We supply measuring tools to paper mills, film converters and sheet stockists. Their inspectors need a hand-held digital thickness gauge for checks at the machine and on the bench.

1. It measures stock from zero to 10 mm thick, with at least 2 mm of spare opening to slide the stock in.
2. It reaches at least 25 mm in from the edge of a sheet.
3. It shows 0.01 mm or 0.0005 in, and is right within 0.02 mm.
4. It presses on the stock with no more than 1.5 N and no more than 25 kPa, so that paper isn't dented. It closes by itself whichever way up it is held.
5. The thumb of the holding hand opens it fully, with less than 3 N and less than 20 mm of movement. A careless 50 N press must not bend anything.
6. Opening or closing it fast must not lose the zero.
7. The measuring head also comes out for use in customers' stands. These have a 9.525 mm (3/8 in) bore. The head takes standard contacts with a No. 4-48 UNF thread and, in a stand, our M7.5 x 0.5 dust cap.
8. It takes our data cable, whose flat five-contact plug needs an opening of 8 x 3.5 mm.
9. At rest it fits a case pocket of 125 x 140 x 35 mm. It weighs no more than 280 g.
10. It runs for 7,000 hours on one small battery. The user changes this with a coin, but bare fingers must not get it out.
11. It works in paper dust. It need not stand water.
12. We need 10,000 a year.

We are a die-casting, turning and moulding shop with a small electronics line. Two limits apply: we can't lap flat faces in house, and our measuring circuits need a supply of at least 1.6 V.

# The design

**What the stock and the hand ask for**

Stock of 10 mm plus room to slide it in sets the stroke at 12.5 mm. The pressure limit sets the faces. I aim for about 1.35 N on the thickest stock. An 8 mm face with a 0.1 mm edge chamfer has 48 mm², which gives 28 kPa and fails. A 10 mm face has 75 mm² and gives 18 kPa.

The 50 N press is the strength case. The 0.02 mm error is the stiffness case, because any flex of the jaws is read as thickness.

**A head that lifts out of its grip**

The stands settle the layout: a complete indicator on a 9.5 mm stem, clamped in a separate frame. The finger loop could hang below the jaws, but a 23 mm opening and a 7 mm grip would raise the height from 127 to 157 mm, over the pocket's 140. So the loop stands behind the throat and curves round the head with a 0.5 mm gap. An M5 set screw squeezes the stem against the far side of its bore.

**Jaws that don't spring open**

The throat is 30 mm deep. Its back is at least 7 x 11 mm in section and 19 mm high. With 1.5 N on the faces, back and jaws together open by about 1 µm, counting the 7 mm web alone. A 14 mm thick rib round the throat makes the lower jaw roughly four times stiffer sideways, where a hand pushes it.

The frame is die-cast aluminium A380. Zinc is 2.4 times as dense and would add more than 50 g, which breaks the mass limit. The casting parts in its middle plane and has 2 degrees of draft. The stem's bore and the anvil's hole are cut in one set-up.

Anvil and contact disc are bought zirconia, lapped by their supplier. The anvil is bonded once the head is clamped in the frame, on a 0.1 mm epoxy bed, while it is wrung to the contact disc. That makes the faces parallel without lapping here.

**Closing lightly in any position**

The moving parts weigh an estimated 22 g, or 0.22 N, so the spring must pull clearly more than that at zero and not much more when open. A short, stiff spring can't do both. I use an extension spring of 0.28 mm wire with 25 coils, at 0.049 N/mm. It is already stretched 12.8 mm at zero and pulls 0.63 N there, 1.12 N at 10 mm and 1.25 N at full lift. Upside down at zero, 0.41 N is left to close the faces. Upright on 10 mm stock the force is 1.34 N.

A rubber ring on the spindle meets the upper bush and ends the stroke.

**Lifting with the thumb that holds it**

A knob on the spindle would need the other hand. A rocking lever brings the lift to the thumb, but a 2:1 lever would need 25 mm of movement, over the limit. Mine has arms of 43 mm for the thumb and 37 to 39 mm for the spindle. The tip moves 14 mm and needs about 1.4 N before friction. Its forked end has a curved crown that slides under a washer, and the contact stays within about 3 mm of the spindle's axis.

A 50 N press against the stop puts 54 N on the spindle and 104 N on the pivot. The lever is 2 mm strip, 9 mm wide beside its ears. There 50 N x 41 mm / 6 mm³ gives about 340 MPa. Plain DC01 yields at 280 MPa or less, so the lever must be case hardened, which also protects the sliding crown. The model doesn't call for this yet.

Its bracket is a folded steel U on a milled seat of the body. The thumb's push drives it along a dovetail against a shoulder, and two M2 screws lock it.

**A straight spindle**

The spindle is 420 stainless steel, to be hardened and ground to 3.985 mm. It runs in 4 mm bores in the stem and an upper bush, whose far ends are 79 mm apart. The 0.015 mm of play tilts the 10 mm face by about 2 µm. Stem and bush are bonded into the body while a mandrel holds them in line, so the body's bores needn't be bearings.

A 2 mm pin in a 2.04 mm milled slot stops rotation. It runs 11.75 mm from the axis, so the spindle can turn only 0.2 degrees.

**A position that can't be lost**

An encoder that only counts periods can miscount when the lever snaps shut. This one is capacitive, with a fine track of 5.08 mm period and a coarse one of 15.24 mm. The coarse period is longer than the stroke, so every position reads differently and the zero is kept.

The scale rides on a zinc carrier, 0.3 mm behind the circuit board. That gap matters, so the board rests on four seats milled in one plane on the zinc body, and not on the plastic housing.

**Three volts under a small cap**

A silver-oxide cell gives 1.55 V, below our 1.6 V limit. A 20 mm lithium cell would need a cap about 26 mm across, and there are 24 mm between display and rim. A CR1225 gives 3 V and fits under an 18.5 mm cap. Its 50 mAh lasts 7,100 hours at 7 µA, so 7 µA is the circuit's budget, with standby and the cell's self-discharge included.

The cap is a flush bayonet with a coin slot, and its O-ring seals the well.

**How the pieces are made**

At 10,000 a year, moulds and dies are justified. Frame, body and carrier are die cast with draft, and their bores are machined afterwards. Stem, bush, spindle, contact holder, stop screw and collar are turned from bar. Lever, bracket, washer, back plate and cell contacts are stamped. Housing, cap, surround and guide are injection moulded, and the guide's slot is milled afterwards. Keys and port cover are pressed in rubber.

We buy the ceramics, display, connector strips, carbon pills for the keys, cell, other screws, dowel and O-rings.

**Order of assembly**

1. Bond stem and bush into the body, then screw on the guide.
2. Put in carrier, rubber ring and spindle, lock the carrier's screw and hook on the spring.
3. Fit the front gasket and the board. Screw on the loaded housing from behind, then the second gasket and the back plate.
4. Fit cell, cap and port cover.
5. Clamp the head in the frame, fit the contact and bond the anvil.
6. Fit collar, bracket, lever, pivot pin, washer and stop screw, then the model plate.

**Check against the brief**

1. Opening: met. 12.5 mm leaves 2.5 mm above 10 mm stock.
2. Reach: met, 30 mm.
3. Resolution and accuracy: to be tested. I estimate an encoder error of 0.003 mm, and 0.013 mm if the scale's gap tilts by 0.1 mm. Tolerances at their worst can move the gap by 0.2 mm. As tilt, that would take the error past 0.02 mm, so the scale's seat needs a closer tilt limit or an adjustment. Refitting head and contact after use in a stand can also tilt the faces, which is to be tested.
4. Force: to be tested. It is 1.34 N on 10 mm stock, but 1.47 N at the stop, where spring tolerance could pass 1.5 N. The spring's load limits must be fixed before release. Friction also eats into the 0.41 N upside down. Pressure is met, at 18 kPa on 10 mm stock and 19.5 kPa at the stop.
5. Thumb: movement met, 14 mm. Force is 1.4 N before friction, to be tested. The 50 N press is missed as drawn, with the lever's neck as the weak spot. Its case depth must be fixed and the bracket's bending worked out, then the press tested.
6. Zero: the periods allow it; to be tested on the first boards.
7. Stands: stem and contact thread met, at 9.495 mm and No. 4-48 UNF. The contact must be unscrewed first, since its 10 mm disc doesn't pass the bore. Its thread leaves only a 0.57 mm wall in the spindle. Dust cap: to be tested. Its thread is there, but the lever's fork is in the way until the stop screw is taken out and the lever swung aside.
8. Data plug: opening met, 8 x 3.5 mm. Its contact with the board is to be tested.
9. Size: met, 112 x 127 x 29 mm over lever, keys and screw heads. Mass: met, 235 g.
10. Battery life: to be tested, since 7 µA is a demand on the circuit. The small cell is the price of 3 V. The coin slot is there, 11.5 x 2 mm, but coin change isn't shown until the cap has its catch, and the cap's hold against fingers and children is missed. A swallowed cell can kill a child, so the bayonet must turn at least 90 degrees and need at least 0.5 N·m, the limits in UL 4200A. It turns 95 degrees and comes free at about 93, since the play in its notches lets the lugs out about 2 degrees early. A turn of 90 would free it at 88. The torque isn't secured, since only the O-ring's friction holds the cap. Before release it needs a catch that its two lugs snap over, at about 33 N each. The catch's height and slope have to be worked out, and whether the ABS stands repeated opening. Then the torque is to be tested with a coin, and the cap with fingers and for children. The model doesn't have this catch yet.
11. Dust: to be tested. Case joints, cap and port are sealed, but dust can pass the keys while they are pressed, and the spindle has no bellows and runs dry.
12. Volume: to be tested. The processes chosen suit 10,000 a year, but their cycle times aren't known yet.

design.py (build123d, millimetres) builds the pieces and their assembly, and ends with product, the parts list, where each made piece names the folder of its shop programs. Its other words: bodies: what moves as one, the first standing still; joins: how the copies of a body hold; joints: a tree, each at 0 in the pose drawn; holds_by: the pair that keeps a setting, or hand, or load; stops: copies that meet at the end of a range; followers: pushed along until they touch; springs: their two ends; order: each copy with the way it comes from, and how far; show: about six seconds of the product at work; stands: false if it is held, hung or bolted down; yearly: how many are made in a year; spec: the ratings, loads, sizes and flows of such a product; turn: leaves its place by turning; aside: pushed off its place meanwhile. Part 1 of 2:

FILE: design.py
"""Hand-held digital thickness gauge: 12 mm range, 30 mm throat."""
from functools import cache
from math import cos, radians, sin, tan

from build123d import *

# Frame, drawn about its parting: x from the spindle, y up from the foot, z across. Corners are (x, y, radius).
throat, frame_right, nose_x, nose_top = 30, 71, -13.5, 51
jaw_top, jaw_under, jaw_foot, anvil_z, rib_w = 15.5, 34.5, 5, 15, 5
dish_h, web_h, loop_h, rib_h = 2.5, 3.5, 6, 7  # half thicknesses
cast_draft = 2
dish_x = (42, 59.5)
loop_foot, boss_x, boss_top = 11.5, (-4.7, 8.2), 49
loop_outside = [(frame_right, loop_foot, 7), (frame_right, 57, 8), (60.5, 73.7, 36), (33, 78.5, 14), (19, nose_top, 31),
                (nose_x, nose_top, 0), (nose_x, jaw_under, 0)]
throat_side = [(throat, jaw_under, 3), (throat, jaw_top, 3), (0, jaw_top, 0)]
foot_side = [(0, jaw_foot, 0), (12, jaw_foot, 19), (19, 0, 1.5), (48.5, 0, 6), (52.3, loop_foot, 8)]
loop_inside = [(64, 17, 11), (64, 55.5, 8), (56, 67, 27), (34.5, 70.8, 10)]
finger_side = [(23.3, 54, 4.5), (41.3, 45.5, 19), (41.3, 17, 10)]
heel_pocket = [(60.5, 14.3, 1.1), (68.3, 14.3, 4), (68.3, 25.5, 1.1)]  # cores the loop's heavy corner from behind
plate_at, plate_size, plate_t = (22.2, 44.5), (19, 4.4), 0.3
stem_d = 9.525  # 3/8 in indicator stem
stem_screw_z, stem_screw_d = 42.5, 5
spigot_hole, spigot_play, anvil_spigot, disc_spigot = 4, 0.1, 5, 1.5
anvil_bed = 0.1  # epoxy under the anvil, which sets while the anvil is wrung to the contact disc, so that both faces are parallel

# Spindle line, as heights above the foot
face_d, face_t, holder_d, holder_h = 10, 2.5, 7.6, 4.8
unf_d, unf_pitch, unf_drill, unf_len = 2.845, 25.4 / 48, 2.35, 5  # No. 4-48 UNF contact thread
unf_relief, holder_groove = (2.1, 1.3), (6.8, 2.5, 3)
top_d, top_pitch, top_drill, top_len, top_thread = 2.5, 0.45, 2.05, 8.5, 5.5  # M2.5
tap_depth, drill_depth = 6, 7.5
bore_d, spindle_d, stroke = 4, 3.985, 12.5
spindle_z, spindle_top = anvil_z + 2 * face_t + holder_h, 118
spindle_len = spindle_top - spindle_z
spindle_lead, mouth_d, notch_w, notch_depth = (0.2, 0.5), 4.6, 2.3, 0.3  # lead-ins, and the groove for the carrier's screw
knurl_d, knurl_h, collar_d, collar_h, collar_hole, neck_d = 6, 1.6, 5.3, 4, 2.6, 3.3
washer_z, washer_d, washer_hole, washer_t = 124.8, 7.5, 3.5, 0.4
neck_h = washer_z + washer_t - spindle_top - collar_h
knurl_teeth, flute_d, flute_depth, knurl_blank = 20, 1.2, 0.13, 5.92  # the wheel raises the crests from the blank
flute_r = (knurl_d + flute_d) / 2 - flute_depth
seat_d, seat_play = 7, 0.03  # for retaining compound
stem_len, stem_seat, stem_play = 14, 12, 0.03
bush_flange, bush_thread, bush_pitch, bush_h, bush_seat = (9.7, 1.5), 7.5, 0.5, 5, 11
bush_relief = (6.8, 1)  # two pitches wide for the threading tool
bush_step = (5.6, 1.8)  # its drilled cone stops the collar and leads the spindle in

# Head, drawn about its centre: x right, y up
head_z, head_r = 82, 31.5
body_r, body_in, body_back, body_front = 30.5, 27.1, -6.6, 5.7  # behind the housing
pad_top, pad_under, pad_w, pad_h, pad_in = 32.5, -30, 13, 5.3, (-18, 22)
gasket_r, gasket_t, gasket_gap = (26.9, 30), 1, 0.8
screw_r, case_angles, back_angles, guide_angles = 24.5, (35, 135, 225, 315), (60, 150, 240, 330), (-10, 10)
case_seat, case_hole, boss_end, back_t = -3, 2.4, 1.5, 2
rim_z, back_z = body_front + gasket_gap, body_back - gasket_gap
carrier_w, carrier_y, carrier_back, carrier_front, carrier_boss = 7, (-16, 7.5), -3.2, 5.9, -6
pin_y, pin_x, pin_d, pin_len, pin_boss, carrier_screw_y = -6, 4, 2, 10, 9, -1
notch_z = head_z + carrier_screw_y - spindle_z
spring_x, eye_y, eye_r, eye_hole = -9, (-20, 8), 1.5, 1.4
spring_d, spring_wire, spring_coils, spring_free = 3.8, 0.28, 25, 13.8  # free length inside the hooks; pulls 0.63 N at zero and 1.25 N at full lift
spring_len, hook_reach = eye_y[1] - eye_y[0] - 2 * eye_r, eye_r - eye_hole / 2
guide_x, guide_h, guide_t, guide_slot = (10.5, 13), 3.2, 2, (18, 2.04)  # the slot is milled
scale_size, scale_y, scale_pips, pip_d = (18, 30, 0.8), -stroke / 2, (-8, 8), 1.5
fine_pitch, fine_periods, track_x = 5.08, 3, (1.4, 8.4)
coarse_pitch = fine_periods * fine_pitch  # longer than the stroke, so the coarse phase never repeats
board_r, board_z, board_t, board_hole, board_notch = 27.5, 7, 1.6, 2.2, 5.6
arm_r, arm_back, dowel_d, seat_stock = 17, -1, 2, 0.3
board_screws, board_dowels, board_rests = [(-arm_r, 0), (arm_r, 0)], [(-screw_r, 0), (screw_r, 0)], [(0, -screw_r), (0, screw_r)]
board_top = board_z + board_t
face_z, wall, rim_wall, port_wall = 18, 2.2, 2.5, 2.1
display_y, window_size, surround_size, view_size = -1.4, (48.6, 17.4), (47.6, 16), (36, 12.6)
window_z, surround_z, pane_t = 16.5, 15.5, 1
gate_relief = (1.2, 3, 0.2)  # room for the surround's gate scar, whichever way round it lies
lcd_size, lcd_top, lcd_ledge, strip_size = (40, 16.4, 1.1), 14.3, 1.8, (42, 1.6, 5.3)  # each of two glasses; the strips bear on the front one's ledges
channel_z, strip_z = 10.6, (board_top + lcd_top - lcd_size[2] - strip_size[2]) / 2
strip_y = [display_y + side * (lcd_size[1] - strip_size[1]) / 2 for side in (-1, 1)]
round_keys, round_key_d = [(-10.8, -19.4), (10.8, -19.4)], 5.1
oblong_keys, oblong_key = [(-18.9, 11), (-7.3, 11)], (4.2, 2.4)
key_post = {"round": 6.2, "oblong": 4.8}
key_top, key_play, key_travel, key_vent, pill_d, pill_t = 18.3, 0.5, 0.5, (1, 0.3), 2, 0.5
cap_at, cap_d, cap_t, cap_turn, coin_slot = (6.6, 18.5), 18.5, 1.6, 95, (11.5, 2)
ledge_z, skirt_d, skirt_z, lug_r, lug_w, lug_ramp = (14, 15.2), 14.4, 12.4, 8.1, 5, (2, 0.5)
cell_d, cell_h, cell_minus = 12.5, 2.5, 10  # CR1225 lithium cell, 3 V
cell_z, skirt_bore, skirt_roof = skirt_z - cell_h, 11.2, 15.2  # the cap's skirt bears on the cell's rim
nest_d, nest_mouth, nest_floor, nest_z = 12.7, 14, 10.6, (board_top + 0.2, 11.5, 12.2)  # heights: underside, start of the funnel, top
port_angle, port_flat, recess_w, nail_notch = 113, 30.1, 14.4, (1.6, 0.6)
cover_w, cover_crown, cover_nose, cover_lip = 14, 2.1, 1, 1.5
cover_y = (-3.4, 5.6)
port_size, port_barb, port_depth, port_rib = (8, 3.5), 0.5, 9, 1.2
port_z = board_top + port_size[1] / 2
contact_t, contact_r, contact_w, contact_foot = 0.2, 0.6, 3, 3.5  # spring-temper strip
leaf_angle, leaf_free, leaf_arm, leaf_tip = 7.3, 6.3, 8.6, 1.5  # it presses 0.6 N on the thinnest cell and 0.9 N on the thickest
plus_arm, plus_press = 10, 0.65  # it presses 0.3 N on the smallest cell and 0.7 N on the largest
plus_z = (0.85, 1.95, 3.4)  # the arm's lower edge, the lip's root and the top
lip_w, lip_angle, lip_len = 3.5, 42, 1.5
leaf_x, plus_at = cap_at[0] + contact_foot + leaf_arm - leaf_tip, (cap_at[0] + 1 - plus_arm, cap_at[1] - cell_d / 2 + plus_press)

# Lever, drawn about its pin along the flat there. Its top runs straight (length, 0) or bends (radius, degrees up).
lever_t, lever_w, lever_slope, pin_drop = 2, 11, 22, 3.2
fork_lead, crown_r = [(6, 0), (30, 16), (5.5, 0)], 34
fork_runs = [*fork_lead, (crown_r, -59), (2.2, 0)]
tail_runs = [(5, 0), (45, 22), (9, 0), (28, -21), (2.5, 0)]
fork_slot, fork_angle = 4, 27
ear_r, ear_root, ear_bend, ear_relief, pivot_hole = 2.4, 4.5, 1, 2, 1.8
pivot_x, pivot_d, pivot_flare, pivot_hollow = 36.4, 1.7, (2.3, 0.3), 1
bracket_angle, bracket_seat, bracket_t, bracket_x, nose_r, cheek_taper = 38, 32.4, 1.2, (-5.1, 3.4), 2.7, 13
bracket_in = ear_root + ear_bend + lever_t + 0.3
bracket_out = bracket_in + bracket_t
dovetail_x, dovetail_neck, dovetail_h, lock_x, lock_y = (-0.5, 3.2), 1.2, 2.3, -2.8, (-3.5, 3.5)
bracket_slot = 2 * (dovetail_neck + bracket_t + 0.1)

BASE = (Align.CENTER, Align.CENTER, Align.MIN)


def polar(r, angle):
    return Vector(r * cos(radians(angle)), r * sin(radians(angle)))


def walk(start, heading, runs):
    """The place and heading at the start of a strip and at the end of each of its runs."""
    stations = [(Vector(start), heading)]
    for size, turn in runs:
        at, heading = stations[-1]
        chord = 2 * size * sin(radians(abs(turn) / 2)) if turn else size
        stations.append((at + polar(chord, heading + turn / 2), heading + turn))
    return stations


crown = walk((0, pin_drop), 0, [*fork_lead, (crown_r, -lever_slope - fork_lead[1][1])])[-1][0]
pivot_z = washer_z - crown.rotate(Axis.Z, lever_slope).Y
bracket_pin = (Vector(pivot_x, pivot_z - head_z) - polar(bracket_seat, bracket_angle)).rotate(Axis.Z, 90 - bracket_angle)
cheek_tip = bracket_pin + polar(nose_r / sin(radians(cheek_taper / 2)), 90 - bracket_angle + cheek_taper / 2)
cheek_edge = [(x, cheek_tip.Y + (x - cheek_tip.X) * tan(radians(90 - bracket_angle + lean)), 0) for x, lean in zip(bracket_x, (0, cheek_taper))]
cheek = [cheek_edge[0], (cheek_tip.X, cheek_tip.Y, nose_r), cheek_edge[1]]
seat_plane = Plane(polar(bracket_seat, bracket_angle), polar(1, bracket_angle - 90), polar(1, bracket_angle))
port_plane = Plane(polar(port_flat, port_angle) + (0, 0, port_z), polar(1, port_angle + 90), polar(1, port_angle))
leaf_runs = [(contact_foot, 0), (contact_r, leaf_angle), (leaf_arm, 0), (contact_r + contact_t, -leaf_angle), (leaf_tip, 0)]
lip_runs = [(contact_r + contact_t, -lip_angle), (lip_len, 0)]


def rounded(corners):
    """A face through corners (x, y, radius)."""
    with BuildSketch() as face:
        Polygon(*[(x, y) for x, y, _ in corners], align=None)
        for x, y, r in corners:
            if r:
                fillet(face.vertices().sort_by_distance((x, y, 0))[0], r)
    return face.sketch


def strip(start, runs, t):
    """The side view of a bent strip of thickness t, under the line of its runs."""
    top = walk(start, 0, runs)
    under = [(at + polar(t, heading - 90), heading) for at, heading in top]
    with BuildSketch() as side:
        with BuildLine():
            for line in (top, under):
                for (a, heading), (b, _), (_, turn) in zip(line, line[1:], runs):
                    TangentArc(a, b, tangent=polar(1, heading)) if turn else Line(a, b)
            Line(top[0][0], under[0][0])
            Line(top[-1][0], under[-1][0])
        make_face()
    return side.sketch


def drafted(face, z0, z1, angle, edge=0):
    """A face raised from z0 to z1, narrowing by angle, with its far edges rounded."""
    with BuildPart() as block:
        with BuildSketch(Plane.XY.offset(z0)):
            add(face)
        extrude(amount=z1 - z0)
        sides = [f for f in block.faces() if abs(f.normal_at().Z) < 0.1]
        draft(sides, Plane.XY.offset(z0), angle if z1 > z0 else -angle)
        if edge:
            fillet(block.faces().sort_by(Axis.Z)[-1 if z1 > z0 else 0].edges(), edge)
    return block.part


def parted(face, z0, z1, edge=0):
    """A cast feature that narrows both ways from the parting, down to z0 and up to z1."""
    return drafted(face, 0, z0, cast_draft, edge) + drafted(face, 0, z1, cast_draft, edge)


def turned(*profile):
    """A solid about z through (diameter, z) points."""
    with BuildPart() as solid:
        with BuildSketch(Plane.XZ):
            Polygon(*[(d / 2, z) for d, z in profile], align=None)
        revolve()
    return solid.part


def oblong(size, more, r):
    with BuildSketch() as face:
        RectangleRounded(size[0] + more, size[1] + more, r)
    return face.sketch


def wall_lug(angle, r, inner, outer):
    """A round-ended lug that stands in from a round wall."""
    return Rot(0, 0, angle) * rounded([(inner - r, -r, r - 0.01), (outer, -r, 0), (outer, r, 0), (inner - r, r, r - 0.01)])


def barrel(size, more=0):
    """The display's outline: a band with ends that are arcs about its centre."""
    with BuildSketch() as face:
        Circle(size[0] / 2 + more)
        Rectangle(2 * size[0], size[1] + 2 * more, mode=Mode.INTERSECT)
        fillet(face.vertices(), 2 + more)
    return face.sketch


@cache
def make_frame(machined=True):
    rib_x, rib_top, rib_under = throat + rib_w, jaw_under + rib_w, anvil_z - rib_w
    outline = rounded(loop_outside + throat_side + foot_side) - rounded(loop_inside + finger_side)
    loop = rounded([(dish_x[0] + 12, loop_foot, 0), *loop_outside, (boss_x[1], jaw_under, 0), (boss_x[1], 48.5, 2.5),
                    (*finger_side[0][:2], 28), *loop_inside[::-1], (dish_x[0] + 10, loop_inside[0][1], 0)])
    rib = rounded([(boss_x[0], jaw_under, 0), *throat_side, (0, rib_under, 0), (rib_x, rib_under, 4.5), (rib_x, rib_top, 4.5),
                   (boss_x[1] + 0.3, rib_top, 2.5), (boss_x[1] + 0.3, boss_top, 3), (boss_x[0], boss_top, 3)])
    with BuildPart() as half:
        add(drafted(outline, 0, web_h, cast_draft, 0.9))
        split(bisect_by=Plane((dish_x[0], 0, web_h), z_dir=(-1, 0, -1.6)))
        add(drafted(outline, 0, dish_h, cast_draft, 0.9))
        with BuildPart():
            add(drafted(loop, 0, loop_h, cast_draft, 1.3))
            with BuildSketch(Plane.XZ):  # ramp from the finger dish up to the loop
                Polygon((dish_x[1] - 4.5, 0), (dish_x[1] + 0.75, loop_h + 1), (dish_x[0], loop_h + 1), (dish_x[0], 0), align=None)
            extrude(amount=-jaw_under, mode=Mode.SUBTRACT)
        add(drafted(rib, 0, rib_h, cast_draft, 0.8))
        with BuildPart():  # anvil boss
            with Locations((0, jaw_foot, 0)):
                Cylinder(rib_h, jaw_top - jaw_foot, rotation=(-90, 0, 0), align=BASE)
            add(drafted(rounded([(-9, jaw_foot, 0), (9, jaw_foot, 0), (9, jaw_top, 0), (-9, jaw_top, 0)]), 0, rib_h + 1, cast_draft), mode=Mode.INTERSECT)
        walls = half.faces().filter_by(lambda f: f.bounding_box().max.Z > web_h + 0.3)
        fillet(walls.edges().filter_by(lambda e: all(abs((e @ t).Z - web_h) < 0.001 for t in (0, 1))), 0.7)
    with BuildPart() as frame:
        add(half.part)
        mirror(about=Plane.XY)
        with BuildSketch(Plane.XY.offset(web_h)), Locations(plate_at):
            RectangleRounded(plate_size[0] + 0.8, plate_size[1] + 0.8, 0.6)
        extrude(amount=-plate_t, mode=Mode.SUBTRACT)
        add(drafted(rounded(heel_pocket), -loop_h, -0.2, 3, 0.5), mode=Mode.SUBTRACT)
        if machined:
            with Locations((face_d / 2 + 0.5, anvil_z - anvil_bed, 0)):  # anvil seat
                Box(20, 1, 20, align=(Align.MAX, Align.MIN, Align.CENTER), mode=Mode.SUBTRACT)
            for d, y in ((stem_d, jaw_under - 1), (spigot_hole, jaw_foot - 1)):
                with Locations((0, y, 0)):
                    Cylinder(d / 2, 20, rotation=(-90, 0, 0), align=BASE, mode=Mode.SUBTRACT)
            with Locations((0, stem_screw_z, 0)):
                Cylinder(stem_screw_d / 2, 20, rotation=(0, -90, 0), align=BASE, mode=Mode.SUBTRACT)
    return frame.part


def make_model_plate():
    with BuildPart() as plate:
        with BuildSketch():
            RectangleRounded(*plate_size, 0.4)
        extrude(amount=plate_t)
    return plate.part


@cache
def make_body(machined=True):
    lean, stock = tan(radians(cast_draft)), 0 if machined else seat_stock
    with BuildPart() as body:
        add(turned(*[(2 * (body_r - abs(z) * lean), z) for z in (body_back, 0, body_front)],
                   *[(2 * (body_in + abs(z) * lean), z) for z in (body_front, 0, body_back)]))
        with BuildPart():  # pads for the bush and the stem
            for y0, y1 in ((pad_in[1], pad_top + 1), (pad_in[0], -body_in - 1.5)):
                add(parted(rounded([(-pad_w / 2, y0, 1.5), (pad_w / 2, y0, 1.5), (pad_w / 2, y1, 0), (-pad_w / 2, y1, 0)]), -pad_h, pad_h))
        split(bisect_by=Plane.XZ.offset(-pad_top))
        split(bisect_by=Plane.XZ.offset(-pad_under), keep=Keep.BOTTOM)
        for angles, z0, z1 in ((case_angles, case_seat, body_front), (back_angles, body_back, boss_end), (guide_angles, -guide_h, boss_end)):
            for angle in angles:
                add(parted(wall_lug(angle, 2.5, screw_r, body_in + 1), z0, z1))
        for angles, z in ((case_angles, body_front), (back_angles, back_z)):  # stops that limit the gaskets' squeeze
            with Locations([polar(screw_r, a) + (0, 0, z) for a in angles]):
                Cylinder(2.1, gasket_gap, align=BASE)
        for angle in (0, 180):  # arms that carry the board close to its electrodes
            add(parted(wall_lug(angle, 2.5, arm_r, body_in + 1), arm_back, body_front))
        with Locations(board_screws + board_rests):  # the board's seats, milled in one plane
            add(turned((0, pad_h), (4.4, pad_h), (4.2, board_z + stock), (0, board_z + stock)))
        with Locations(board_dowels):
            add(turned((0, body_front), (dowel_d + 0.1, body_front), (dowel_d - 0.1, board_top), (0, board_top)))
        with BuildSketch():  # spring eye
            add(Pos(spring_x, eye_y[0]) * wall_lug(-90, eye_r, 0, 8))
            with Locations((spring_x, eye_y[0])):
                Circle(eye_hole / 2, mode=Mode.SUBTRACT)
        extrude(amount=0.7, both=True)
        with Locations(Rot(0, 0, bracket_angle - 90)):  # blocks for the seat and the dovetail of the lever bracket
            for (x0, x1), top, z in ((bracket_x, bracket_seat + 2 * seat_stock, body_front),
                                     ((dovetail_x[0] - seat_stock, dovetail_x[1]), bracket_seat + dovetail_h, dovetail_neck + dovetail_h - 0.3)):
                add(parted(rounded([(x0, body_in + 1, 0), (x1, body_in + 1, 0), (x1, top, 0), (x0, top, 0)]), -z, z))
        if machined:
            with BuildPart(mode=Mode.SUBTRACT):  # the seat is milled flat all round the dovetail
                with Locations(seat_plane):
                    Box(14, 14, dovetail_h + 1, align=BASE)
                with BuildSketch(Plane(seat_plane.origin, seat_plane.y_dir, seat_plane.x_dir).offset(dovetail_x[0])):
                    Polygon((-dovetail_neck, 0), (dovetail_neck, 0), (dovetail_neck + 4, 4), (-dovetail_neck - 4, 4), align=None)
                extrude(amount=8, mode=Mode.SUBTRACT)
            Cylinder(seat_d / 2, 3 * body_r, rotation=(90, 0, 0), mode=Mode.SUBTRACT)
            with Locations([polar(screw_r, a) for a in case_angles]):
                Hole(case_hole / 2)
            with Locations([polar(screw_r, a) for a in back_angles + guide_angles] + board_screws):
                Hole(1)
            with Locations(seat_plane), Locations([(lock_x, y) for y in lock_y]):
                Cylinder(1, 13, mode=Mode.SUBTRACT)
    return body.part


def make_stem():
    """z = 0 is the shoulder under the body."""
    shank, seat = stem_d - stem_play, seat_d - seat_play
    return turned((bore_d, -stem_len), (shank - 0.6, -stem_len), (shank, 0.3 - stem_len), (shank, 0), (seat, 0),
                  (seat, stem_seat - 0.8), (seat - 0.5, stem_seat), (mouth_d, stem_seat), (bore_d, stem_seat - (mouth_d - bore_d) / 2))


def make_bush():
    """z = 0 is the flange's seat on the body. The M7.5 x 0.5 thread stays free: it is for the dust cap of an indicator without a lever."""
    (flange_d, flange_h), (relief_d, relief_w), (step_d, step_h), seat = bush_flange, bush_relief, bush_step, seat_d - seat_play
    return turned((bore_d, -bush_seat), (seat - 0.5, -bush_seat), (seat, 0.8 - bush_seat), (seat, 0), (flange_d, 0), (flange_d, flange_h),
                  (relief_d, flange_h), (relief_d, flange_h + relief_w), (bush_thread, flange_h + relief_w), (bush_thread, bush_h - 0.2),
                  (bush_thread - 0.4, bush_h), (step_d, bush_h), (step_d, bush_h - step_h), (bore_d, bush_h - step_h - 0.3 * (step_d - bore_d)))


def spindle_profile():
    """The ground length between the lead-ins; the carrier's screw seats in its groove."""
    floor, half = spindle_d - 2 * notch_depth, notch_w / 2
    return [(spindle_d, spindle_lead[1]), (spindle_d, notch_z - half - notch_depth), (floor, notch_z - half), (floor, notch_z + half),
            (spindle_d, notch_z + half + notch_depth), (spindle_d, spindle_len - spindle_lead[1])]


def make_spindle():
    end = lambda d, drill: [(0, drill_depth + 0.3 * drill), (drill, drill_depth), (drill, tap_depth), (d, tap_depth), (d, 0), (spindle_d - 2 * spindle_lead[0], 0)]
    return turned(*end(unf_d, unf_drill), *spindle_profile(), *[(d, spindle_len - z) for d, z in end(top_d, top_drill)[::-1]])


def make_holder():
    (groove_d, z0, z1), (relief_d, relief_w), top = holder_groove, unf_relief, holder_h + unf_len
    return turned((0, disc_spigot + 0.3), (spigot_hole, disc_spigot + 0.3), (spigot_hole, 0), (holder_d, 0),
                  (holder_d, z0), (groove_d, z0), (groove_d, z1), (holder_d, z1), (holder_d, holder_h - 0.2),
                  (holder_d - 0.4, holder_h), (relief_d, holder_h), (relief_d, holder_h + relief_w), (unf_d, holder_h + relief_w),
                  (unf_d, top - 0.4), (unf_d - 0.8, top), (0, top))


def knurled(*profile):
    """A round piece whose largest diameter carries a straight knurl."""
    with BuildPart() as piece:
        add(turned(*profile))
        with BuildSketch(Plane.XY.offset(profile[-1][1])), PolarLocations(flute_r, knurl_teeth):
            Circle(flute_d / 2)
        extrude(amount=-knurl_h, mode=Mode.SUBTRACT)
    return piece.part

def make_stop_collar():
    return knurled((collar_hole, 0), (collar_d - 0.4, 0), (collar_d, 0.2), (collar_d, collar_h - knurl_h), (knurl_d, collar_h - knurl_h),
                   (knurl_d, collar_h), (collar_hole, collar_h))

def make_stop_screw():
    """z = 0 is the shoulder that clamps the collar."""
    return knurled((0, -top_len), (top_d - 0.6, -top_len), (top_d, 0.3 - top_len), (top_d, 0), (neck_d, 0), (neck_d, neck_h), (knurl_d, neck_h),
                   (knurl_d, neck_h + knurl_h - 0.2), (knurl_d - 0.4, neck_h + knurl_h), (0, neck_h + knurl_h))


def make_washer():
    return turned((washer_hole, 0), (washer_d, 0), (washer_d, washer_t), (washer_hole, washer_t))


@cache
def make_carrier(machined=True):
    w, (y0, y1) = carrier_w / 2, carrier_y
    with BuildPart() as carrier:
        add(parted(rounded([(-w, y0, 1), (w, y0, 1), (w, y1, 1), (-w, y1, 1)]), carrier_back, carrier_front))
        with Locations((0, pin_y)):  # boss for the guide pin
            Cylinder(2.5, pin_boss, rotation=(0, 90, 0), align=BASE)
        with Locations((0, carrier_screw_y)):  # boss for the set screw
            add(turned((0, carrier_boss), (5.8, carrier_boss), (6, carrier_back), (0, carrier_back)))
        with Locations([(0, scale_y + y, carrier_front) for y in scale_pips]):  # pips that locate the scale
            Cone(pip_d / 2, pip_d / 2 - 0.05, scale_size[2] - 0.2, align=BASE)
        with BuildSketch():  # spring eye
            add(Pos(spring_x, eye_y[1]) * wall_lug(-25, eye_r, 0, -spring_x - 1.5))
            with Locations((spring_x, eye_y[1])):
                Circle(eye_hole / 2, mode=Mode.SUBTRACT)
        extrude(amount=0.7, both=True)
        if machined:
            with Locations(Plane.ZX.offset(y1)):
                CounterSinkHole(bore_d / 2, mouth_d / 2, y1 - y0 + 1, 90)
            with Locations((0, pin_y)):
                Cylinder(pin_d / 2 - 0.01, 10, rotation=(0, 90, 0), align=BASE, mode=Mode.SUBTRACT)
            with Locations((0, carrier_screw_y)):
                Cylinder(1.5, 10, rotation=(180, 0, 0), align=BASE, mode=Mode.SUBTRACT)
    return carrier.part


@cache
def make_guide(machined=True):
    (x0, x1), half = guide_x, guide_slot[0] / 2 + 2
    with BuildPart() as guide:
        flange = rounded([(x0, -half, 0.6), (x1 + 1, -half, 1), (body_in - 0.8, -6.5, 2), (body_in - 0.8, 6.5, 2), (x1 + 1, half, 1), (x0, half, 0.6)])
        add(drafted(flange, -guide_h, -guide_h - guide_t, 1))
        add(drafted(rounded([(x0, -half, 0.6), (x1, -half, 0.6), (x1, half, 0.6), (x0, half, 0.6)]), -guide_h, guide_h, 1))
        if machined:
            with BuildSketch(Plane.YZ):
                SlotOverall(*guide_slot)
            extrude(amount=x1, mode=Mode.SUBTRACT)
        with Locations([polar(screw_r, a) for a in guide_angles]):
            Hole(1.1)
    return guide.part


def make_spring():
    # The length between the eyes' rims; each hook reaches on into its eye
    bore = spring_d - 2 * spring_wire
    return turned((bore, 0), (spring_d, 0), (spring_d, spring_len), (bore, spring_len))


def make_gasket():
    return turned((2 * gasket_r[0], 0), (2 * gasket_r[1], 0), (2 * gasket_r[1], gasket_t), (2 * gasket_r[0], gasket_t))


def make_back_plate():
    with BuildPart() as plate:
        Cylinder(gasket_r[1], back_t, align=BASE)
        with Locations([polar(screw_r, a) for a in back_angles]):
            Hole(case_hole / 2)
    return plate.part


def head_inside(inset):
    """The room in the housing's rim, with a flat behind the data port."""
    with BuildSketch() as face:
        Circle(head_r - inset)
        with Locations(Rot(0, 0, port_angle) * Pos(port_flat - min(inset, port_wall) + 5, 0)):
            Rectangle(10, 30, mode=Mode.SUBTRACT)
        fillet([v for v in face.vertices() if v.Y > 1], 6 - inset)
    return face.sketch


def port_recess():
    """The port cover's bed in the rim, with a notch for a fingernail under the cover's lip."""
    w, (nail_w, nail_depth) = recess_w / 2, nail_notch
    with BuildPart() as recess:
        with BuildSketch(Plane.XY.offset(rim_z)), Locations(Rot(0, 0, port_angle) * Pos(port_flat, 0)):
            add(rounded([(0, -w, 0.2), (20, -w, 0), (20, w, 0), (0, w, 0)]))
        extrude(amount=face_z - rim_z)
        with Locations(port_plane), Locations((w, face_z - port_z, 0)):
            Box(nail_w, face_z - port_z, nail_depth, align=Align.MAX)
    return recess.part


@cache
def make_housing():
    inner_z, ledge_r, well_r = face_z - wall, skirt_d / 2 + 0.15, cap_d / 2 + 0.15
    outline = Circle(head_r)
    with BuildPart() as housing:
        add(drafted(outline, rim_z, face_z, 1, 2))
        add(drafted(head_inside(rim_wall), rim_z, inner_z, 1, 0.6), mode=Mode.SUBTRACT)
        with Locations((0, display_y)):  # floor of the display
            add(drafted(barrel(surround_size, 1.3), inner_z, lcd_top, 2))
        with Locations([(0, y) for y in strip_y]):  # channels that hold the LCD and its strips
            add(drafted(oblong(strip_size, 2.6, 1), inner_z, channel_z, 0.5))
            add(drafted(oblong(strip_size, 0.3, 0.2), lcd_top - 0.5, channel_z, -0.5), mode=Mode.SUBTRACT)
        with Locations((0, display_y)):
            add(drafted(oblong(lcd_size, 0.5, 0.2), lcd_top, channel_z, -0.5), mode=Mode.SUBTRACT)
        with Locations((*cap_at, ledge_z[0])):  # cell well
            Cylinder(well_r + 1.1, inner_z - ledge_z[0], align=BASE)
        with Locations([polar(screw_r, a) for a in case_angles]):  # screw bosses, cored up to the wall
            add(turned((1.8, rim_z), (4.4, rim_z), (4.75, inner_z), (1.55, inner_z)))
        with Locations(Rot(0, 0, port_angle)):  # side walls, end wall and roof rib that guide the data plug over the board's lands
            x0, x1, w = port_flat - port_depth, port_flat - port_wall - 1.4, port_size[0] / 2
            side = [(x0 - port_rib, w + port_rib, 1), (x1, w + port_rib, 0.3), (x1, w, 0.3), (x0, w, 0.3)]
            add(drafted(rounded(side + [(x, -y, r) for x, y, r in side[::-1]]), inner_z, nest_z[0], 0.5))
            add(drafted(Pos(port_flat - port_depth / 2 - 1) * oblong((port_depth - 1, port_rib), 0, 0.3), inner_z, board_top + port_size[1], 0.5))
        with Locations((leaf_x - 1.2, cap_at[1]), (plus_at[0] + contact_w / 2, plus_at[1] - 1.9)):  # posts that hold the contacts' feet down
            add(turned((0, board_top + contact_t), (1.6, board_top + contact_t), (1.9, inner_z), (0, inner_z)))
        with Locations((0, display_y)):  # recesses for window and surround
            add(drafted(barrel(window_size, 0.7), face_z, face_z - 0.6, 45), mode=Mode.SUBTRACT)
            add(drafted(barrel(window_size, 0.15), face_z, window_z, 1), mode=Mode.SUBTRACT)
            add(drafted(barrel(surround_size, 0.15), window_z, surround_z, 1), mode=Mode.SUBTRACT)
            Box(view_size[0] + 0.8, view_size[1] + 0.8, 2 * face_z, mode=Mode.SUBTRACT)
            with GridLocations(surround_size[0], 0, 2, 1):
                add(drafted(oblong(gate_relief, 0, 0.3), window_z, surround_z - gate_relief[2], 1), mode=Mode.SUBTRACT)
        with BuildSketch(Plane.XY.offset(ledge_z[0])), Locations(cap_at):  # bayonet: stops, ledge and notches
            Circle(ledge_r + 1.6)
            Circle(ledge_r - 0.3, mode=Mode.SUBTRACT)
            for angle, play in ((0, 0), (cap_turn / 3, 0), (2 * cap_turn / 3, 0), (cap_turn, 0.5)):
                Rectangle(cap_d, lug_w + play, rotation=angle, mode=Mode.SUBTRACT)
        extrude(amount=nest_z[1] - ledge_z[0], taper=1)
        with Locations(cap_at):
            add(turned((0, nest_z[2]), (2 * ledge_r - 0.1, nest_z[2]), (2 * ledge_r, ledge_z[1]), (2 * well_r, ledge_z[1]),
                       (2 * well_r + 0.1, face_z), (0, face_z)), mode=Mode.SUBTRACT)
        with BuildSketch(Plane.XY.offset(ledge_z[0])), Locations(cap_at):
            Circle(lug_r + 0.2)
            Rectangle(cap_d, lug_w + 0.5, rotation=cap_turn, mode=Mode.INTERSECT)
        extrude(amount=2, mode=Mode.SUBTRACT)
        with Locations(cap_at):  # the cell's nest hangs from the stops; it is open where the two contacts enter
            add(turned((nest_floor, nest_z[0]), (2 * ledge_r - 0.2, nest_z[0]), (2 * ledge_r - 0.1, nest_z[2]), (nest_mouth, nest_z[2]), (nest_d + 0.05, nest_z[1]),
                       (nest_d, cell_z), (nest_floor, cell_z)))
            with Locations((0, 0, skirt_z)):
                Box(ledge_r + 1, contact_w + 1, face_z, align=(Align.MIN, Align.CENTER, Align.MAX), mode=Mode.SUBTRACT)
            with Locations((1.5, plus_press + 0.8 - cell_d / 2, skirt_z)):
                Box(7.5, 5, face_z, align=Align.MAX, mode=Mode.SUBTRACT)
        with Locations(round_keys):
            hole = round_key_d + key_play
            add(turned((0, inner_z), (hole, inner_z), (hole, face_z - 0.7), (8, face_z), (0, face_z)), mode=Mode.SUBTRACT)
        with Locations(oblong_keys):
            add(drafted(oblong(oblong_key, key_play, 0.7), inner_z, face_z, -1), mode=Mode.SUBTRACT)
            add(drafted(oblong(oblong_key, key_play + 0.7, 1.05), face_z, face_z - 0.4, 45), mode=Mode.SUBTRACT)
        add(port_recess(), mode=Mode.SUBTRACT)
        with BuildSketch(port_plane):  # data port
            RectangleRounded(*port_size, 0.8)
        extrude(amount=-rim_wall - 0.3, mode=Mode.SUBTRACT)
    return housing.part


def make_window():
    with BuildPart() as window:
        extrude(barrel(window_size), amount=pane_t)
    return window.part


def make_surround():
    with BuildPart() as surround:
        add(drafted(barrel(surround_size), 0, pane_t, 1))
        with BuildSketch():
            RectangleRounded(*view_size, 0.8)
        extrude(amount=pane_t, mode=Mode.SUBTRACT)
    return surround.part


def key_base(d):
    """A key below the housing's wall: vented foot ring, skirt, and plunger with the pill's seat. z = 0 is the board."""
    shoulder, tip, seat = face_z - wall - board_top, key_travel + 0.1, key_travel + pill_t
    with BuildPart() as base:
        add(turned((0, seat), (pill_d, seat), (pill_d, tip), (d - 1.8, tip), (d - 1.6, 2), (d - 0.9, 2), (d + 0.7, 0.6), (d + 0.7, 0), (d + 2.4, 0),
                   (d + 2.4, 0.7), (d + 1.9, 0.7), (d, 2.4), (d, shoulder), (0, shoulder)))
        Box(2 * d, *key_vent, align=BASE, mode=Mode.SUBTRACT)
    return base.part


def make_pill():
    return turned((0, key_travel), (pill_d, key_travel), (pill_d, key_travel + pill_t), (0, key_travel + pill_t))


def make_round_key():
    with BuildPart() as key:
        Cylinder(round_key_d / 2, key_top - board_top - 4, align=BASE)
        fillet(key.edges().sort_by(Axis.Z)[-1], 0.6)
    with BuildPart() as whole:
        add(key_base(key_post["round"]))
        add(Pos(0, 0, 4) * key.part)
    return whole.part


def make_oblong_key():
    with BuildPart() as key:
        add(key_base(key_post["oblong"]))
        add(drafted(oblong(oblong_key, 0, 0.5), face_z - wall - board_top, key_top - board_top, 1, 0.3))
    return key.part


@cache
def make_cap():
    flange_z, w = face_z - cap_t, lug_w / 2
    with BuildPart() as cap:
        add(turned((0, skirt_roof), (skirt_bore - 0.1, skirt_roof), (skirt_bore, skirt_z), (skirt_d - 0.1, skirt_z),
                   (skirt_d, flange_z), (cap_d, flange_z), (cap_d, face_z - 0.2), (cap_d - 0.4, face_z), (0, face_z)))
        with BuildPart():  # bayonet lugs, whose ramps draw the cap down onto its seal
            with BuildSketch(Plane.YZ, Plane.YZ.rotated((0, 0, 180))):
                Polygon((-w, skirt_z), (w, skirt_z), (w, ledge_z[0]), (lug_ramp[0] - w, ledge_z[0]), (-w, ledge_z[0] - lug_ramp[1]), align=None)
            extrude(amount=cap_d)
            add(turned((skirt_d - 0.6, 0), (2 * lug_r, 0), (2 * lug_r, face_z), (skirt_d - 0.6, face_z)), mode=Mode.INTERSECT)
        with Locations((0, 0, face_z + 9.6)):  # coin slot
            Cylinder(11.2, coin_slot[1], rotation=(90, 0, 0), mode=Mode.SUBTRACT)
        with Locations((0, 0, face_z)):
            Box(*coin_slot, 1.2, mode=Mode.SUBTRACT)
        with BuildSketch(Plane.XY.offset(face_z)):  # arrows toward open
            for a in (90, 270):
                with BuildLine():
                    RadiusArc(polar(7.9, a), polar(7.9, a + 68), -7.9)
                    Polyline(polar(7.9, a + 68), polar(6.7, a + 48), polar(7.3, a + 48))
                    RadiusArc(polar(7.3, a + 48), polar(7.3, a), 7.3)
                    Line(polar(7.3, a), polar(7.9, a))
                make_face()
        extrude(amount=-0.3, mode=Mode.SUBTRACT)
    return cap.part


def make_port_cover():
    """z = 0 lies on the floor of the rim's recess. The -x end is rounded; the +x end is hollowed under a small lip."""
    w = cover_w / 2
    nose, lip, heel = (-w, cover_nose), (w - 0.4, cover_lip), (w - 0.2, 0)
    with BuildPart() as cover:
        with BuildSketch(Plane.XZ.offset(-cover_y[1])) as side:
            with BuildLine():
                Polyline(heel, (-w, 0), nose)
                ThreePointArc(nose, (0, cover_crown), lip)
                RadiusArc(lip, heel, -1.3)
            make_face()
            fillet(side.vertices().sort_by_distance(nose)[0], cover_nose)
        extrude(amount=cover_y[1] - cover_y[0])
        with BuildSketch():
            RectangleRounded(port_size[0] + 0.4, port_size[1] + 0.4, 1)
        extrude(amount=-2.2)
        chamfer(cover.edges().group_by(Axis.Z)[0], 0.3)
        with BuildSketch(Plane.XZ):  # barbs that catch behind the wall
            x = port_size[0] / 2
            barb = [(x - 0.3, -port_wall), (x + port_barb, -port_wall - 0.2), (x + port_barb, -port_wall - 0.5), (x - 0.3, -port_wall - 1.1)]
            Polygon(*barb, *[(-u, z) for u, z in barb[::-1]], align=None)
        extrude(amount=1.2, both=True)
    return cover.part


def make_board():
    with BuildPart() as board:
        Cylinder(board_r, board_t, align=BASE)
        for angle in case_angles:
            extrude(wall_lug(angle, board_notch / 2, screw_r, head_r), amount=board_t, mode=Mode.SUBTRACT)
        with Locations(board_screws):
            Hole(board_hole / 2)
        with Locations(board_dowels):
            Hole(dowel_d / 2 + 0.05)
    return board.part


def make_scale():
    with BuildPart() as scale_board:
        Box(*scale_size, align=BASE)
        with Locations([(0, y) for y in scale_pips]):
            Hole(pip_d / 2 + 0.05)
    return scale_board.part


def make_lcd():
    """z = 0 is the face; the terminals lie on the front glass's ledges, beside the narrower rear glass."""
    length, width, t = lcd_size
    with BuildPart() as lcd:
        for glass_w, depth in ((width, t), (width - 2 * lcd_ledge, 2 * t)):
            Box(length, glass_w, depth, align=(Align.CENTER, Align.CENTER, Align.MAX))
    return lcd.part


def make_minus_contact():
    with BuildPart() as leaf:
        with BuildSketch(Plane.XZ):
            add(strip((0, contact_t), leaf_runs, contact_t))
        extrude(amount=contact_w / 2, both=True)
    return leaf.part


def make_plus_contact():
    """A foot, an upright at y = 0, and a tapered arm along x that bears on the cell's can; the cell cams it aside by its flared lip."""
    outer, (low, root, top), lip_x = contact_r + contact_t, plus_z, plus_arm - lip_w
    with BuildPart() as contact:
        with BuildSketch(Plane.YZ):
            add(strip((-contact_foot - outer, contact_t), [(contact_foot, 0), (contact_r, 90), (top - outer, 0)], contact_t))
        extrude(amount=contact_w)
        with BuildSketch(Plane.XZ):
            Polygon((contact_w, low), (plus_arm, low), (plus_arm, root), (lip_x - 0.5, root), (contact_w, top), align=None)
        extrude(amount=contact_t)
        with BuildSketch(Plane((lip_x, 0, root), (0, 0, 1), (-1, 0, 0))):
            add(strip((0, 0), lip_runs, contact_t))
        extrude(amount=-lip_w)
    return contact.part


@cache
def make_lever():
    slot_end, heading = walk((0, pin_drop), 0, [*fork_lead, (crown_r, -fork_angle)])[-1]
    with BuildPart() as lever:
        with BuildSketch(Plane.XZ):
            add(strip((0, pin_drop), fork_runs, lever_t))
            mirror(about=Plane.YZ, mode=Mode.REPLACE)
            add(strip((0, pin_drop), tail_runs, lever_t))
        extrude(amount=lever_w / 2, both=True)
        ends = lever.edges().filter_by(GeomType.LINE).filter_by(lambda e: abs(e.length - lever_t) < 0.01 and abs(e.center().X) > 40)
        fillet([e for e in ends if min(abs(e.center().X - x) for x in (lever.part.bounding_box().min.X, lever.part.bounding_box().max.X)) < 1], 1.5)
        with BuildSketch(Plane((-slot_end.X, 0, slot_end.Y), (-cos(radians(heading)), 0, sin(radians(heading))), (sin(radians(heading)), 0, cos(radians(heading))))):
            SlotCenterPoint((15, 0), (0, 0), fork_slot)
        extrude(amount=-12, mode=Mode.SUBTRACT)
        with BuildSketch(), Locations((0, ear_root + 3), (0, -ear_root - 3)):  # reliefs beside the ears
            RectangleRounded(2 * (ear_r + ear_relief), 6, 0.6)
        extrude(amount=pin_drop, mode=Mode.SUBTRACT)
        with BuildPart():  # ears
            with BuildSketch(Plane.YZ):
                add(strip((0, pin_drop), [(ear_root, 0), (ear_bend + lever_t, -90), (4, 0)], lever_t))
                mirror(about=Plane.YZ)
            extrude(amount=ear_r, both=True)
            with BuildSketch(Plane.XZ):
                SlotCenterPoint((0, pin_drop), (0, 0), 2 * ear_r)
                Circle(pivot_hole / 2, mode=Mode.SUBTRACT)
            extrude(amount=lever_w, both=True, mode=Mode.INTERSECT)
    return lever.part


@cache
def make_bracket():
    """z = 0 lies on the body's seat; the slot in the base slides onto the dovetail toward +x, and two screws lock it there."""
    (x0, x1), t = bracket_x, bracket_t
    with BuildPart() as bracket:
        with BuildSketch(Plane.YZ.offset(x0)):
            add(strip((0, t), [(bracket_in - t, 0), (t, 90), (15, 0)], t))
            mirror(about=Plane.YZ)
        extrude(amount=20)
        with BuildSketch(Plane.XZ):
            add(rounded([(x0, 0, 0), *cheek, (x1, 0, 0)]))
            with Locations(bracket_pin):
                Circle(pivot_hole / 2, mode=Mode.SUBTRACT)
        extrude(amount=bracket_out, both=True, mode=Mode.INTERSECT)
        with Locations((dovetail_x[0], 0, 0)):
            Box(10, bracket_slot, 2 * t, align=(Align.MIN, Align.CENTER, Align.MIN), mode=Mode.SUBTRACT)
        with Locations([(lock_x, y) for y in lock_y]):
            Cylinder(1.1, t, align=BASE, mode=Mode.SUBTRACT)
    return bracket.part


def pivot_profile(tail):
    (d, h), z = tail, bracket_out
    flare = [(pivot_d, z), (d, z)] if d > pivot_d else []
    return [(0, -z - 0.6), (2.2, -z - 0.6), (2.6, -z - 0.4), (2.6, -z), (pivot_d, -z), *flare, (d, z + h), (pivot_hollow, z + h), (pivot_hollow, z - 0.4), (0, z - 0.4)]


def make_pivot_pin(tail=pivot_flare):
    """Headed at -z; the hollow end at +z is flared over the bracket."""
    return turned(*pivot_profile(tail))


def make_ceramic(spigot):
    """Anvil or contact disc: z = 0 is its back, and the spigot points down."""
    d = spigot_hole - spigot_play
    return turned((0, -spigot), (d, -spigot), (d, 0), (face_d, 0), (face_d, face_t - 0.1), (face_d - 0.2, face_t), (0, face_t))


def make_cell():
    return turned((0, 0), (cell_minus, 0), (cell_minus, 0.2), (cell_d - 0.4, 0.2), (cell_d, 0.4), (cell_d, cell_h), (0, cell_h))


def pan_screw(d, length, head_d, head_h, point):
    with BuildPart() as screw:
        add(turned((0, -length), (d / 5 if point > 1 else d - 2 * point, -length), (d, point - length), (d, 0), (head_d, 0), (head_d, head_h / 2), (0.6 * head_d, head_h), (0, head_h)))
        with Locations((0, 0, head_h)), PolarLocations(0, 2, angular_range=180):
            Box(0.55 * head_d, 0.25 * d, head_h, mode=Mode.SUBTRACT)
    return screw.part


def set_screw(d, length):
    with BuildPart() as screw:
        add(turned((0, -length), (0.76 * d, -length), (d, 0.12 * d - length), (d, 0), (0, 0)))
        with BuildSketch():
            RegularPolygon(d / 4, 6, major_radius=False)
        extrude(amount=-0.39 * length, mode=Mode.SUBTRACT)
    return screw.part


def in_head(x, y, z):
    """A point of the head, in the product's frame."""
    return [x, -z, head_z + y]


if __name__ == "__main__":
    upright, flip = Rot(90, 0, 0), Rot(180, 0, 0)
    head = Pos(0, 0, head_z) * upright
    on_circle = lambda angles, z: [head * Pos(polar(screw_r, a)) * Pos(0, 0, z) * flip for a in angles]
    pivot = Pos(pivot_x, 0, pivot_z)
    gasket, round_key, oblong_key_piece, zebra = make_gasket(), make_round_key(), make_oblong_key(), Box(*strip_size, align=BASE)
    case_screw, m2_screw = pan_screw(2.2, 16, 4.2, 1.8, 1.8), pan_screw(2, 6, 4, 1.6, 0.25)
    assembly = Compound(children=[
        upright * make_frame(),  # Frame-1

        upright * Pos(*plate_at, web_h - plate_t) * make_model_plate(),  # Model plate-1

        Pos(0, 0, anvil_z) * make_ceramic(anvil_spigot),  # Anvil-1
        Pos(0.01 - stem_d / 2 - 8, 0, stem_screw_z) * Rot(0, -90, 0) * set_screw(stem_screw_d, 8),  # Stem screw-1
        head * make_body(),  # Body-1
        Pos(0, 0, head_z + pad_under) * make_stem(),  # Stem-1
        Pos(0, 0, head_z + pad_top) * make_bush(),  # Upper bush-1
        Pos(0, 0, spindle_z) * make_spindle(),  # Spindle-1
        Pos(0, 0, spindle_z - holder_h) * make_holder(),  # Contact holder-1
        Pos(0, 0, anvil_z + 2 * face_t) * flip * make_ceramic(disc_spigot),  # Contact disc-1
        Pos(0, 0, spindle_top) * make_stop_collar(),  # Stop collar-1
        Pos(0, 0, spindle_top + collar_h) * make_stop_screw(),  # Stop screw-1
        Pos(0, 0, washer_z) * make_washer(),  # Spacer washer-1
        head * make_carrier(),  # Scale carrier-1
        head * Pos(0, carrier_screw_y, notch_depth - spindle_d / 2 - 4) * flip * set_screw(3, 4),  # Carrier screw-1
        head * Pos(pin_x, pin_y) * Rot(0, 90, 0) * Cylinder(pin_d / 2, pin_len, align=BASE),  # Guide pin-1
        head * Pos(0, scale_y, carrier_front) * make_scale(),  # Scale-1
        Pos(0, 0, head_z + carrier_y[1] + 0.75) * Torus(2.55, 0.75),  # Bumper-1
        Pos(spring_x, 0, head_z + eye_y[0] + eye_r) * make_spring(),  # Return spring-1
        head * make_guide(),  # Guide-1
        *[place * m2_screw for place in on_circle(guide_angles, -guide_h - guide_t)],  # Guide screw
        *[head * Pos(0, 0, z - (gasket_t - gasket_gap) / 2) * gasket for z in (body_front, back_z)],  # Gasket
        head * Pos(0, 0, back_z - back_t) * make_back_plate(),  # Back plate-1
        *[place * m2_screw for place in on_circle(back_angles, back_z - back_t)],  # Back screw
        *[place * case_screw for place in on_circle(case_angles, case_seat)],  # Case screw
        head * make_housing(),  # Front housing-1
        head * Pos(0, display_y, surround_z) * make_surround(),  # Surround-1
        head * Pos(0, display_y, window_z) * make_window(),  # Window-1
        head * Pos(0, display_y, lcd_top) * make_lcd(),  # LCD-1
        *[head * Pos(0, y, strip_z) * zebra for y in strip_y],  # LCD strip
        head * Pos(*round_keys[0], board_top) * round_key,  # Origin key-1
        head * Pos(*round_keys[1], board_top) * round_key,  # Power key-1
        *[head * Pos(*at, board_top) * oblong_key_piece for at in oblong_keys],  # Mode key
        *[head * Pos(*at, board_top) * make_pill() for at in round_keys + oblong_keys],  # Key pill
        head * Pos(0, 0, board_z) * make_board(),  # Circuit board-1
        *[head * Pos(*at, board_top) * m2_screw for at in board_screws],  # Board screw
        head * Pos(leaf_x, cap_at[1], board_top) * Rot(0, 0, 180) * make_minus_contact(),  # Minus contact-1
        head * Pos(*plus_at, board_top) * make_plus_contact(),  # Plus contact-1
        head * Pos(*cap_at, cell_z) * make_cell(),  # Cell-1
        head * Pos(*cap_at, (ledge_z[1] + face_z - cap_t) / 2) * Torus(8.5, 0.75),  # Cap seal-1
        head * Pos(*cap_at) * make_cap(),  # Battery cap-1
        head * port_plane.location * make_port_cover(),  # Port cover-1
        head * seat_plane.location * make_bracket(),  # Lever bracket-1
        *[head * seat_plane.location * Pos(lock_x, y, bracket_t) * m2_screw for y in lock_y],  # Bracket screw
        pivot * Rot(0, lever_slope, 0) * make_lever(),  # Lever-1
        pivot * upright * make_pivot_pin(),  # Pivot pin-1
    ])


def made(folder, material, finish, **more):
    return {"folder": folder, "material": material, "finish": finish, **more}


def thread(male, d, pitch, start, end):
    return {"male": male, "d": d, "pitch": pitch, "from": list(start), "to": list(end)}


def outward(angle, length=1):
    return [length * cos(radians(angle)), 0, length * sin(radians(angle))]


def copies(name, count):
    return [f"{name}-{k + 1}" for k in range(count)]


FRONT, BACK, UP, DOWN = [0, -1, 0], [0, 1, 0], [0, 0, 1], [0, 0, -1]
case_grey = "#3f4246 plastic"
keys = dict(zip(["origin key", "power key", "unit key", "sign key"], zip(["Origin key-1", "Power key-1", *copies("Mode key", 2)], copies("Key pill", 4))))
slider = ["Spindle-1", "Scale carrier-1", "Carrier screw-1", "Guide pin-1", "Scale-1", "Bumper-1"]
contact = ["Contact holder-1", "Contact disc-1"]
lever_swing = 18.6
product = {
    "name": "Digital thickness gauge",
    "yearly": 10000,
    "pieces": {
        "Frame": made("frame", "aluminium A380", "#5c6065 paint"),
        "Model plate": made("model_plate", "aluminium 1050-H14", "#1c1c1e paint"),
        # A ceramics works sinters and laps both faces to order
        "Anvil": {"bought": "lapped zirconia anvil 10 x 2.5 with spigot", "material": "ceramic", "finish": "#dfe1dc plastic", "grams": 1.5},
        "Contact disc": {"bought": "lapped zirconia disc 10 x 2.5 with spigot", "material": "ceramic", "finish": "#dfe1dc plastic", "grams": 1.3},
        "Stem screw": {"bought": "ISO4026 M5x8"},
        "Body": made("body", "zinc", "#3c3f42 paint"),  # bare inside: the board's seats and the spring's eye earth the metalwork
        "Stem": made("stem", "stainless steel 303", "stainless steel"),
        "Upper bush": made("upper_bush", "brass C360", "nickel"),
        "Spindle": made("spindle", "stainless steel 420", "stainless steel", threads=[
            thread(False, unf_d, unf_pitch, (0, 0, 0), (0, 0, tap_depth)), thread(False, top_d, top_pitch, (0, 0, spindle_len), (0, 0, spindle_len - tap_depth))]),
        "Contact holder": made("contact_holder", "stainless steel 303", "stainless steel", threads=[thread(True, unf_d, unf_pitch, (0, 0, holder_h + unf_len), (0, 0, holder_h + unf_relief[1]))]),
        "Stop collar": made("stop_collar", "brass C360", "nickel"),
        "Stop screw": made("stop_screw", "free-cutting steel 11SMnPb30", "nickel", threads=[thread(True, top_d, top_pitch, (0, 0, -top_len), (0, 0, top_thread - top_len))]),
        "Spacer washer": made("spacer_washer", "stainless spring steel 301", "stainless steel"),
        "Scale carrier": made("scale_carrier", "zinc", "zinc"),
        "Carrier screw": {"bought": "ISO4026 M3x4"},  # with threadlocker, as on the stem and bracket screws
        "Guide pin": {"bought": "ISO2338 2x10"},
        "Scale": made("scale", "FR4", "green plastic"),
        "Bumper": {"bought": "ORING 3.6x1.5", "material": "rubber NBR"},
        "Return spring": made("return_spring", "stainless steel 304", "stainless steel"),
        "Guide": made("guide", "acetal (POM)", "white plastic"),
        "Guide screw": {"bought": "ISO7045 M2x6"},
        "Gasket": made("gasket", "rubber NBR", "black rubber"),  # 40 Shore A; keeps out dust, not water
        "Back plate": made("back_plate", "aluminium 5052-H32", "#3c3f42 paint"),
        "Back screw": {"bought": "ISO7045 M2x6"},
        "Case screw": {"bought": "TAPPING 2.2x16"},
        "Front housing": made("front_housing", "ABS", case_grey),
        "Surround": made("surround", "ABS", "#d2c9c0 paint"),
        "Window": made("window", "acrylic", "clear"),
        # A display maker builds glass and strips to order
        "LCD": {"bought": "reflective LCD glass, six digits, 40 x 16.4", "material": "glass", "finish": "#a3a999 plastic", "grams": 3.5},
        "LCD strip": {"bought": "elastomeric connector with sponge flanks 42 x 5.3 x 1.6", "material": "silicone", "finish": "#d89a9a plastic", "grams": 0.3},
        "Origin key": made("round_key", "silicone", "#343436 plastic"),
        "Power key": made("round_key", "silicone", "#4dab8c plastic"),
        "Mode key": made("oblong_key", "silicone", "#7b7d82 plastic"),
        "Key pill": {"bought": "conductive carbon rubber pill 2 x 0.5", "material": "silicone", "finish": "black rubber", "grams": 0.002},
        "Circuit board": made("circuit_board", "FR4", "green plastic"),
        "Board screw": {"bought": "ISO7045 M2x6"},
        "Minus contact": made("minus_contact", "phosphor bronze", "gold", flexible=True),
        "Plus contact": made("plus_contact", "phosphor bronze", "gold", flexible=True),
        "Cell": {"bought": "CR1225 lithium coin cell 3 V 50 mAh", "material": "steel", "finish": "stainless steel", "grams": 0.9},
        "Cap seal": {"bought": "ORING 15.5x1.5", "material": "rubber NBR"},  # 50 Shore A
        "Battery cap": made("battery_cap", "ABS", case_grey),
        "Port cover": made("port_cover", "rubber NBR", "#35383b plastic"),
        "Lever bracket": made("lever_bracket", "structural steel S355", "nickel"),
        "Bracket screw": {"bought": "ISO7045 M2x6"},
        "Lever": made("lever", "steel DC01", "nickel"),
        "Pivot pin": made("pivot_pin", "stainless steel 304", "stainless steel", set=True),
    },
    # The washer floats on the stop screw's neck, and the keys' foot rings stay on the board
    "bodies": {"frame": ["Frame-1"], "spindle": [*slider, *contact, "Stop collar-1", "Stop screw-1", "Spacer washer-1"], "lever": ["Lever-1"],
               "cap": ["Battery cap-1"], **{name: list(pair) for name, pair in keys.items()}},
    # Stem and bush are bonded with retaining compound, which sets while a mandrel holds their bores in line. The scale's adhesive is conductive.
    "joins": [["Stem-1", "Body-1", "glue"], ["Upper bush-1", "Body-1", "glue"], ["Guide pin-1", "Scale carrier-1", "press"],
              ["Scale-1", "Scale carrier-1", "glue"], ["Anvil-1", "Frame-1", "glue"], ["Contact disc-1", "Contact holder-1", "glue"],
              ["Model plate-1", "Frame-1", "glue"], ["Surround-1", "Front housing-1", "glue"], ["Window-1", "Front housing-1", "glue"],
              ["Minus contact-1", "Circuit board-1", "solder"], ["Plus contact-1", "Circuit board-1", "solder"],
              ["Port cover-1", "Front housing-1", "snap"], ["Pivot pin-1", "Lever bracket-1", "stake"], *[[*pair, "overmould"] for pair in keys.values()],
              ["Bumper-1", "Spindle-1", "press"]],  # the ring is stretched onto the spindle
    "joints": [
        # Let go, the fork sinks 1 degree further onto the collar; the spindle's bumper ends the swing
        {"name": "lever", "type": "hinge", "on": "frame", "moves": "lever", "at": [pivot_x, 0, pivot_z], "axis": BACK, "range": [0, lever_swing], "holds_by": "hand"},
        {"name": "spindle", "type": "slide", "on": "frame", "moves": "spindle", "at": [0, 0, head_z], "axis": UP, "range": [0, stroke]},
        # A bayonet: at the end of its turn the cap lifts out
        {"name": "cap", "type": "hinge", "on": "frame", "moves": "cap", "at": in_head(*cap_at, face_z), "axis": FRONT, "range": [0, cap_turn],
         "holds_by": ["Cap seal-1", "Battery cap-1"]},
        # Each key's skirt folds, and brings it back
        *[{"name": name, "type": "slide", "on": "frame", "moves": name, "at": in_head(*at, face_z), "axis": BACK, "range": [0, key_travel]}
          for name, at in zip(keys, round_keys + oblong_keys)]],
    "followers": [{"joint": "spindle", "between": ["Spacer washer-1", "Lever-1"], "toward": -1}],
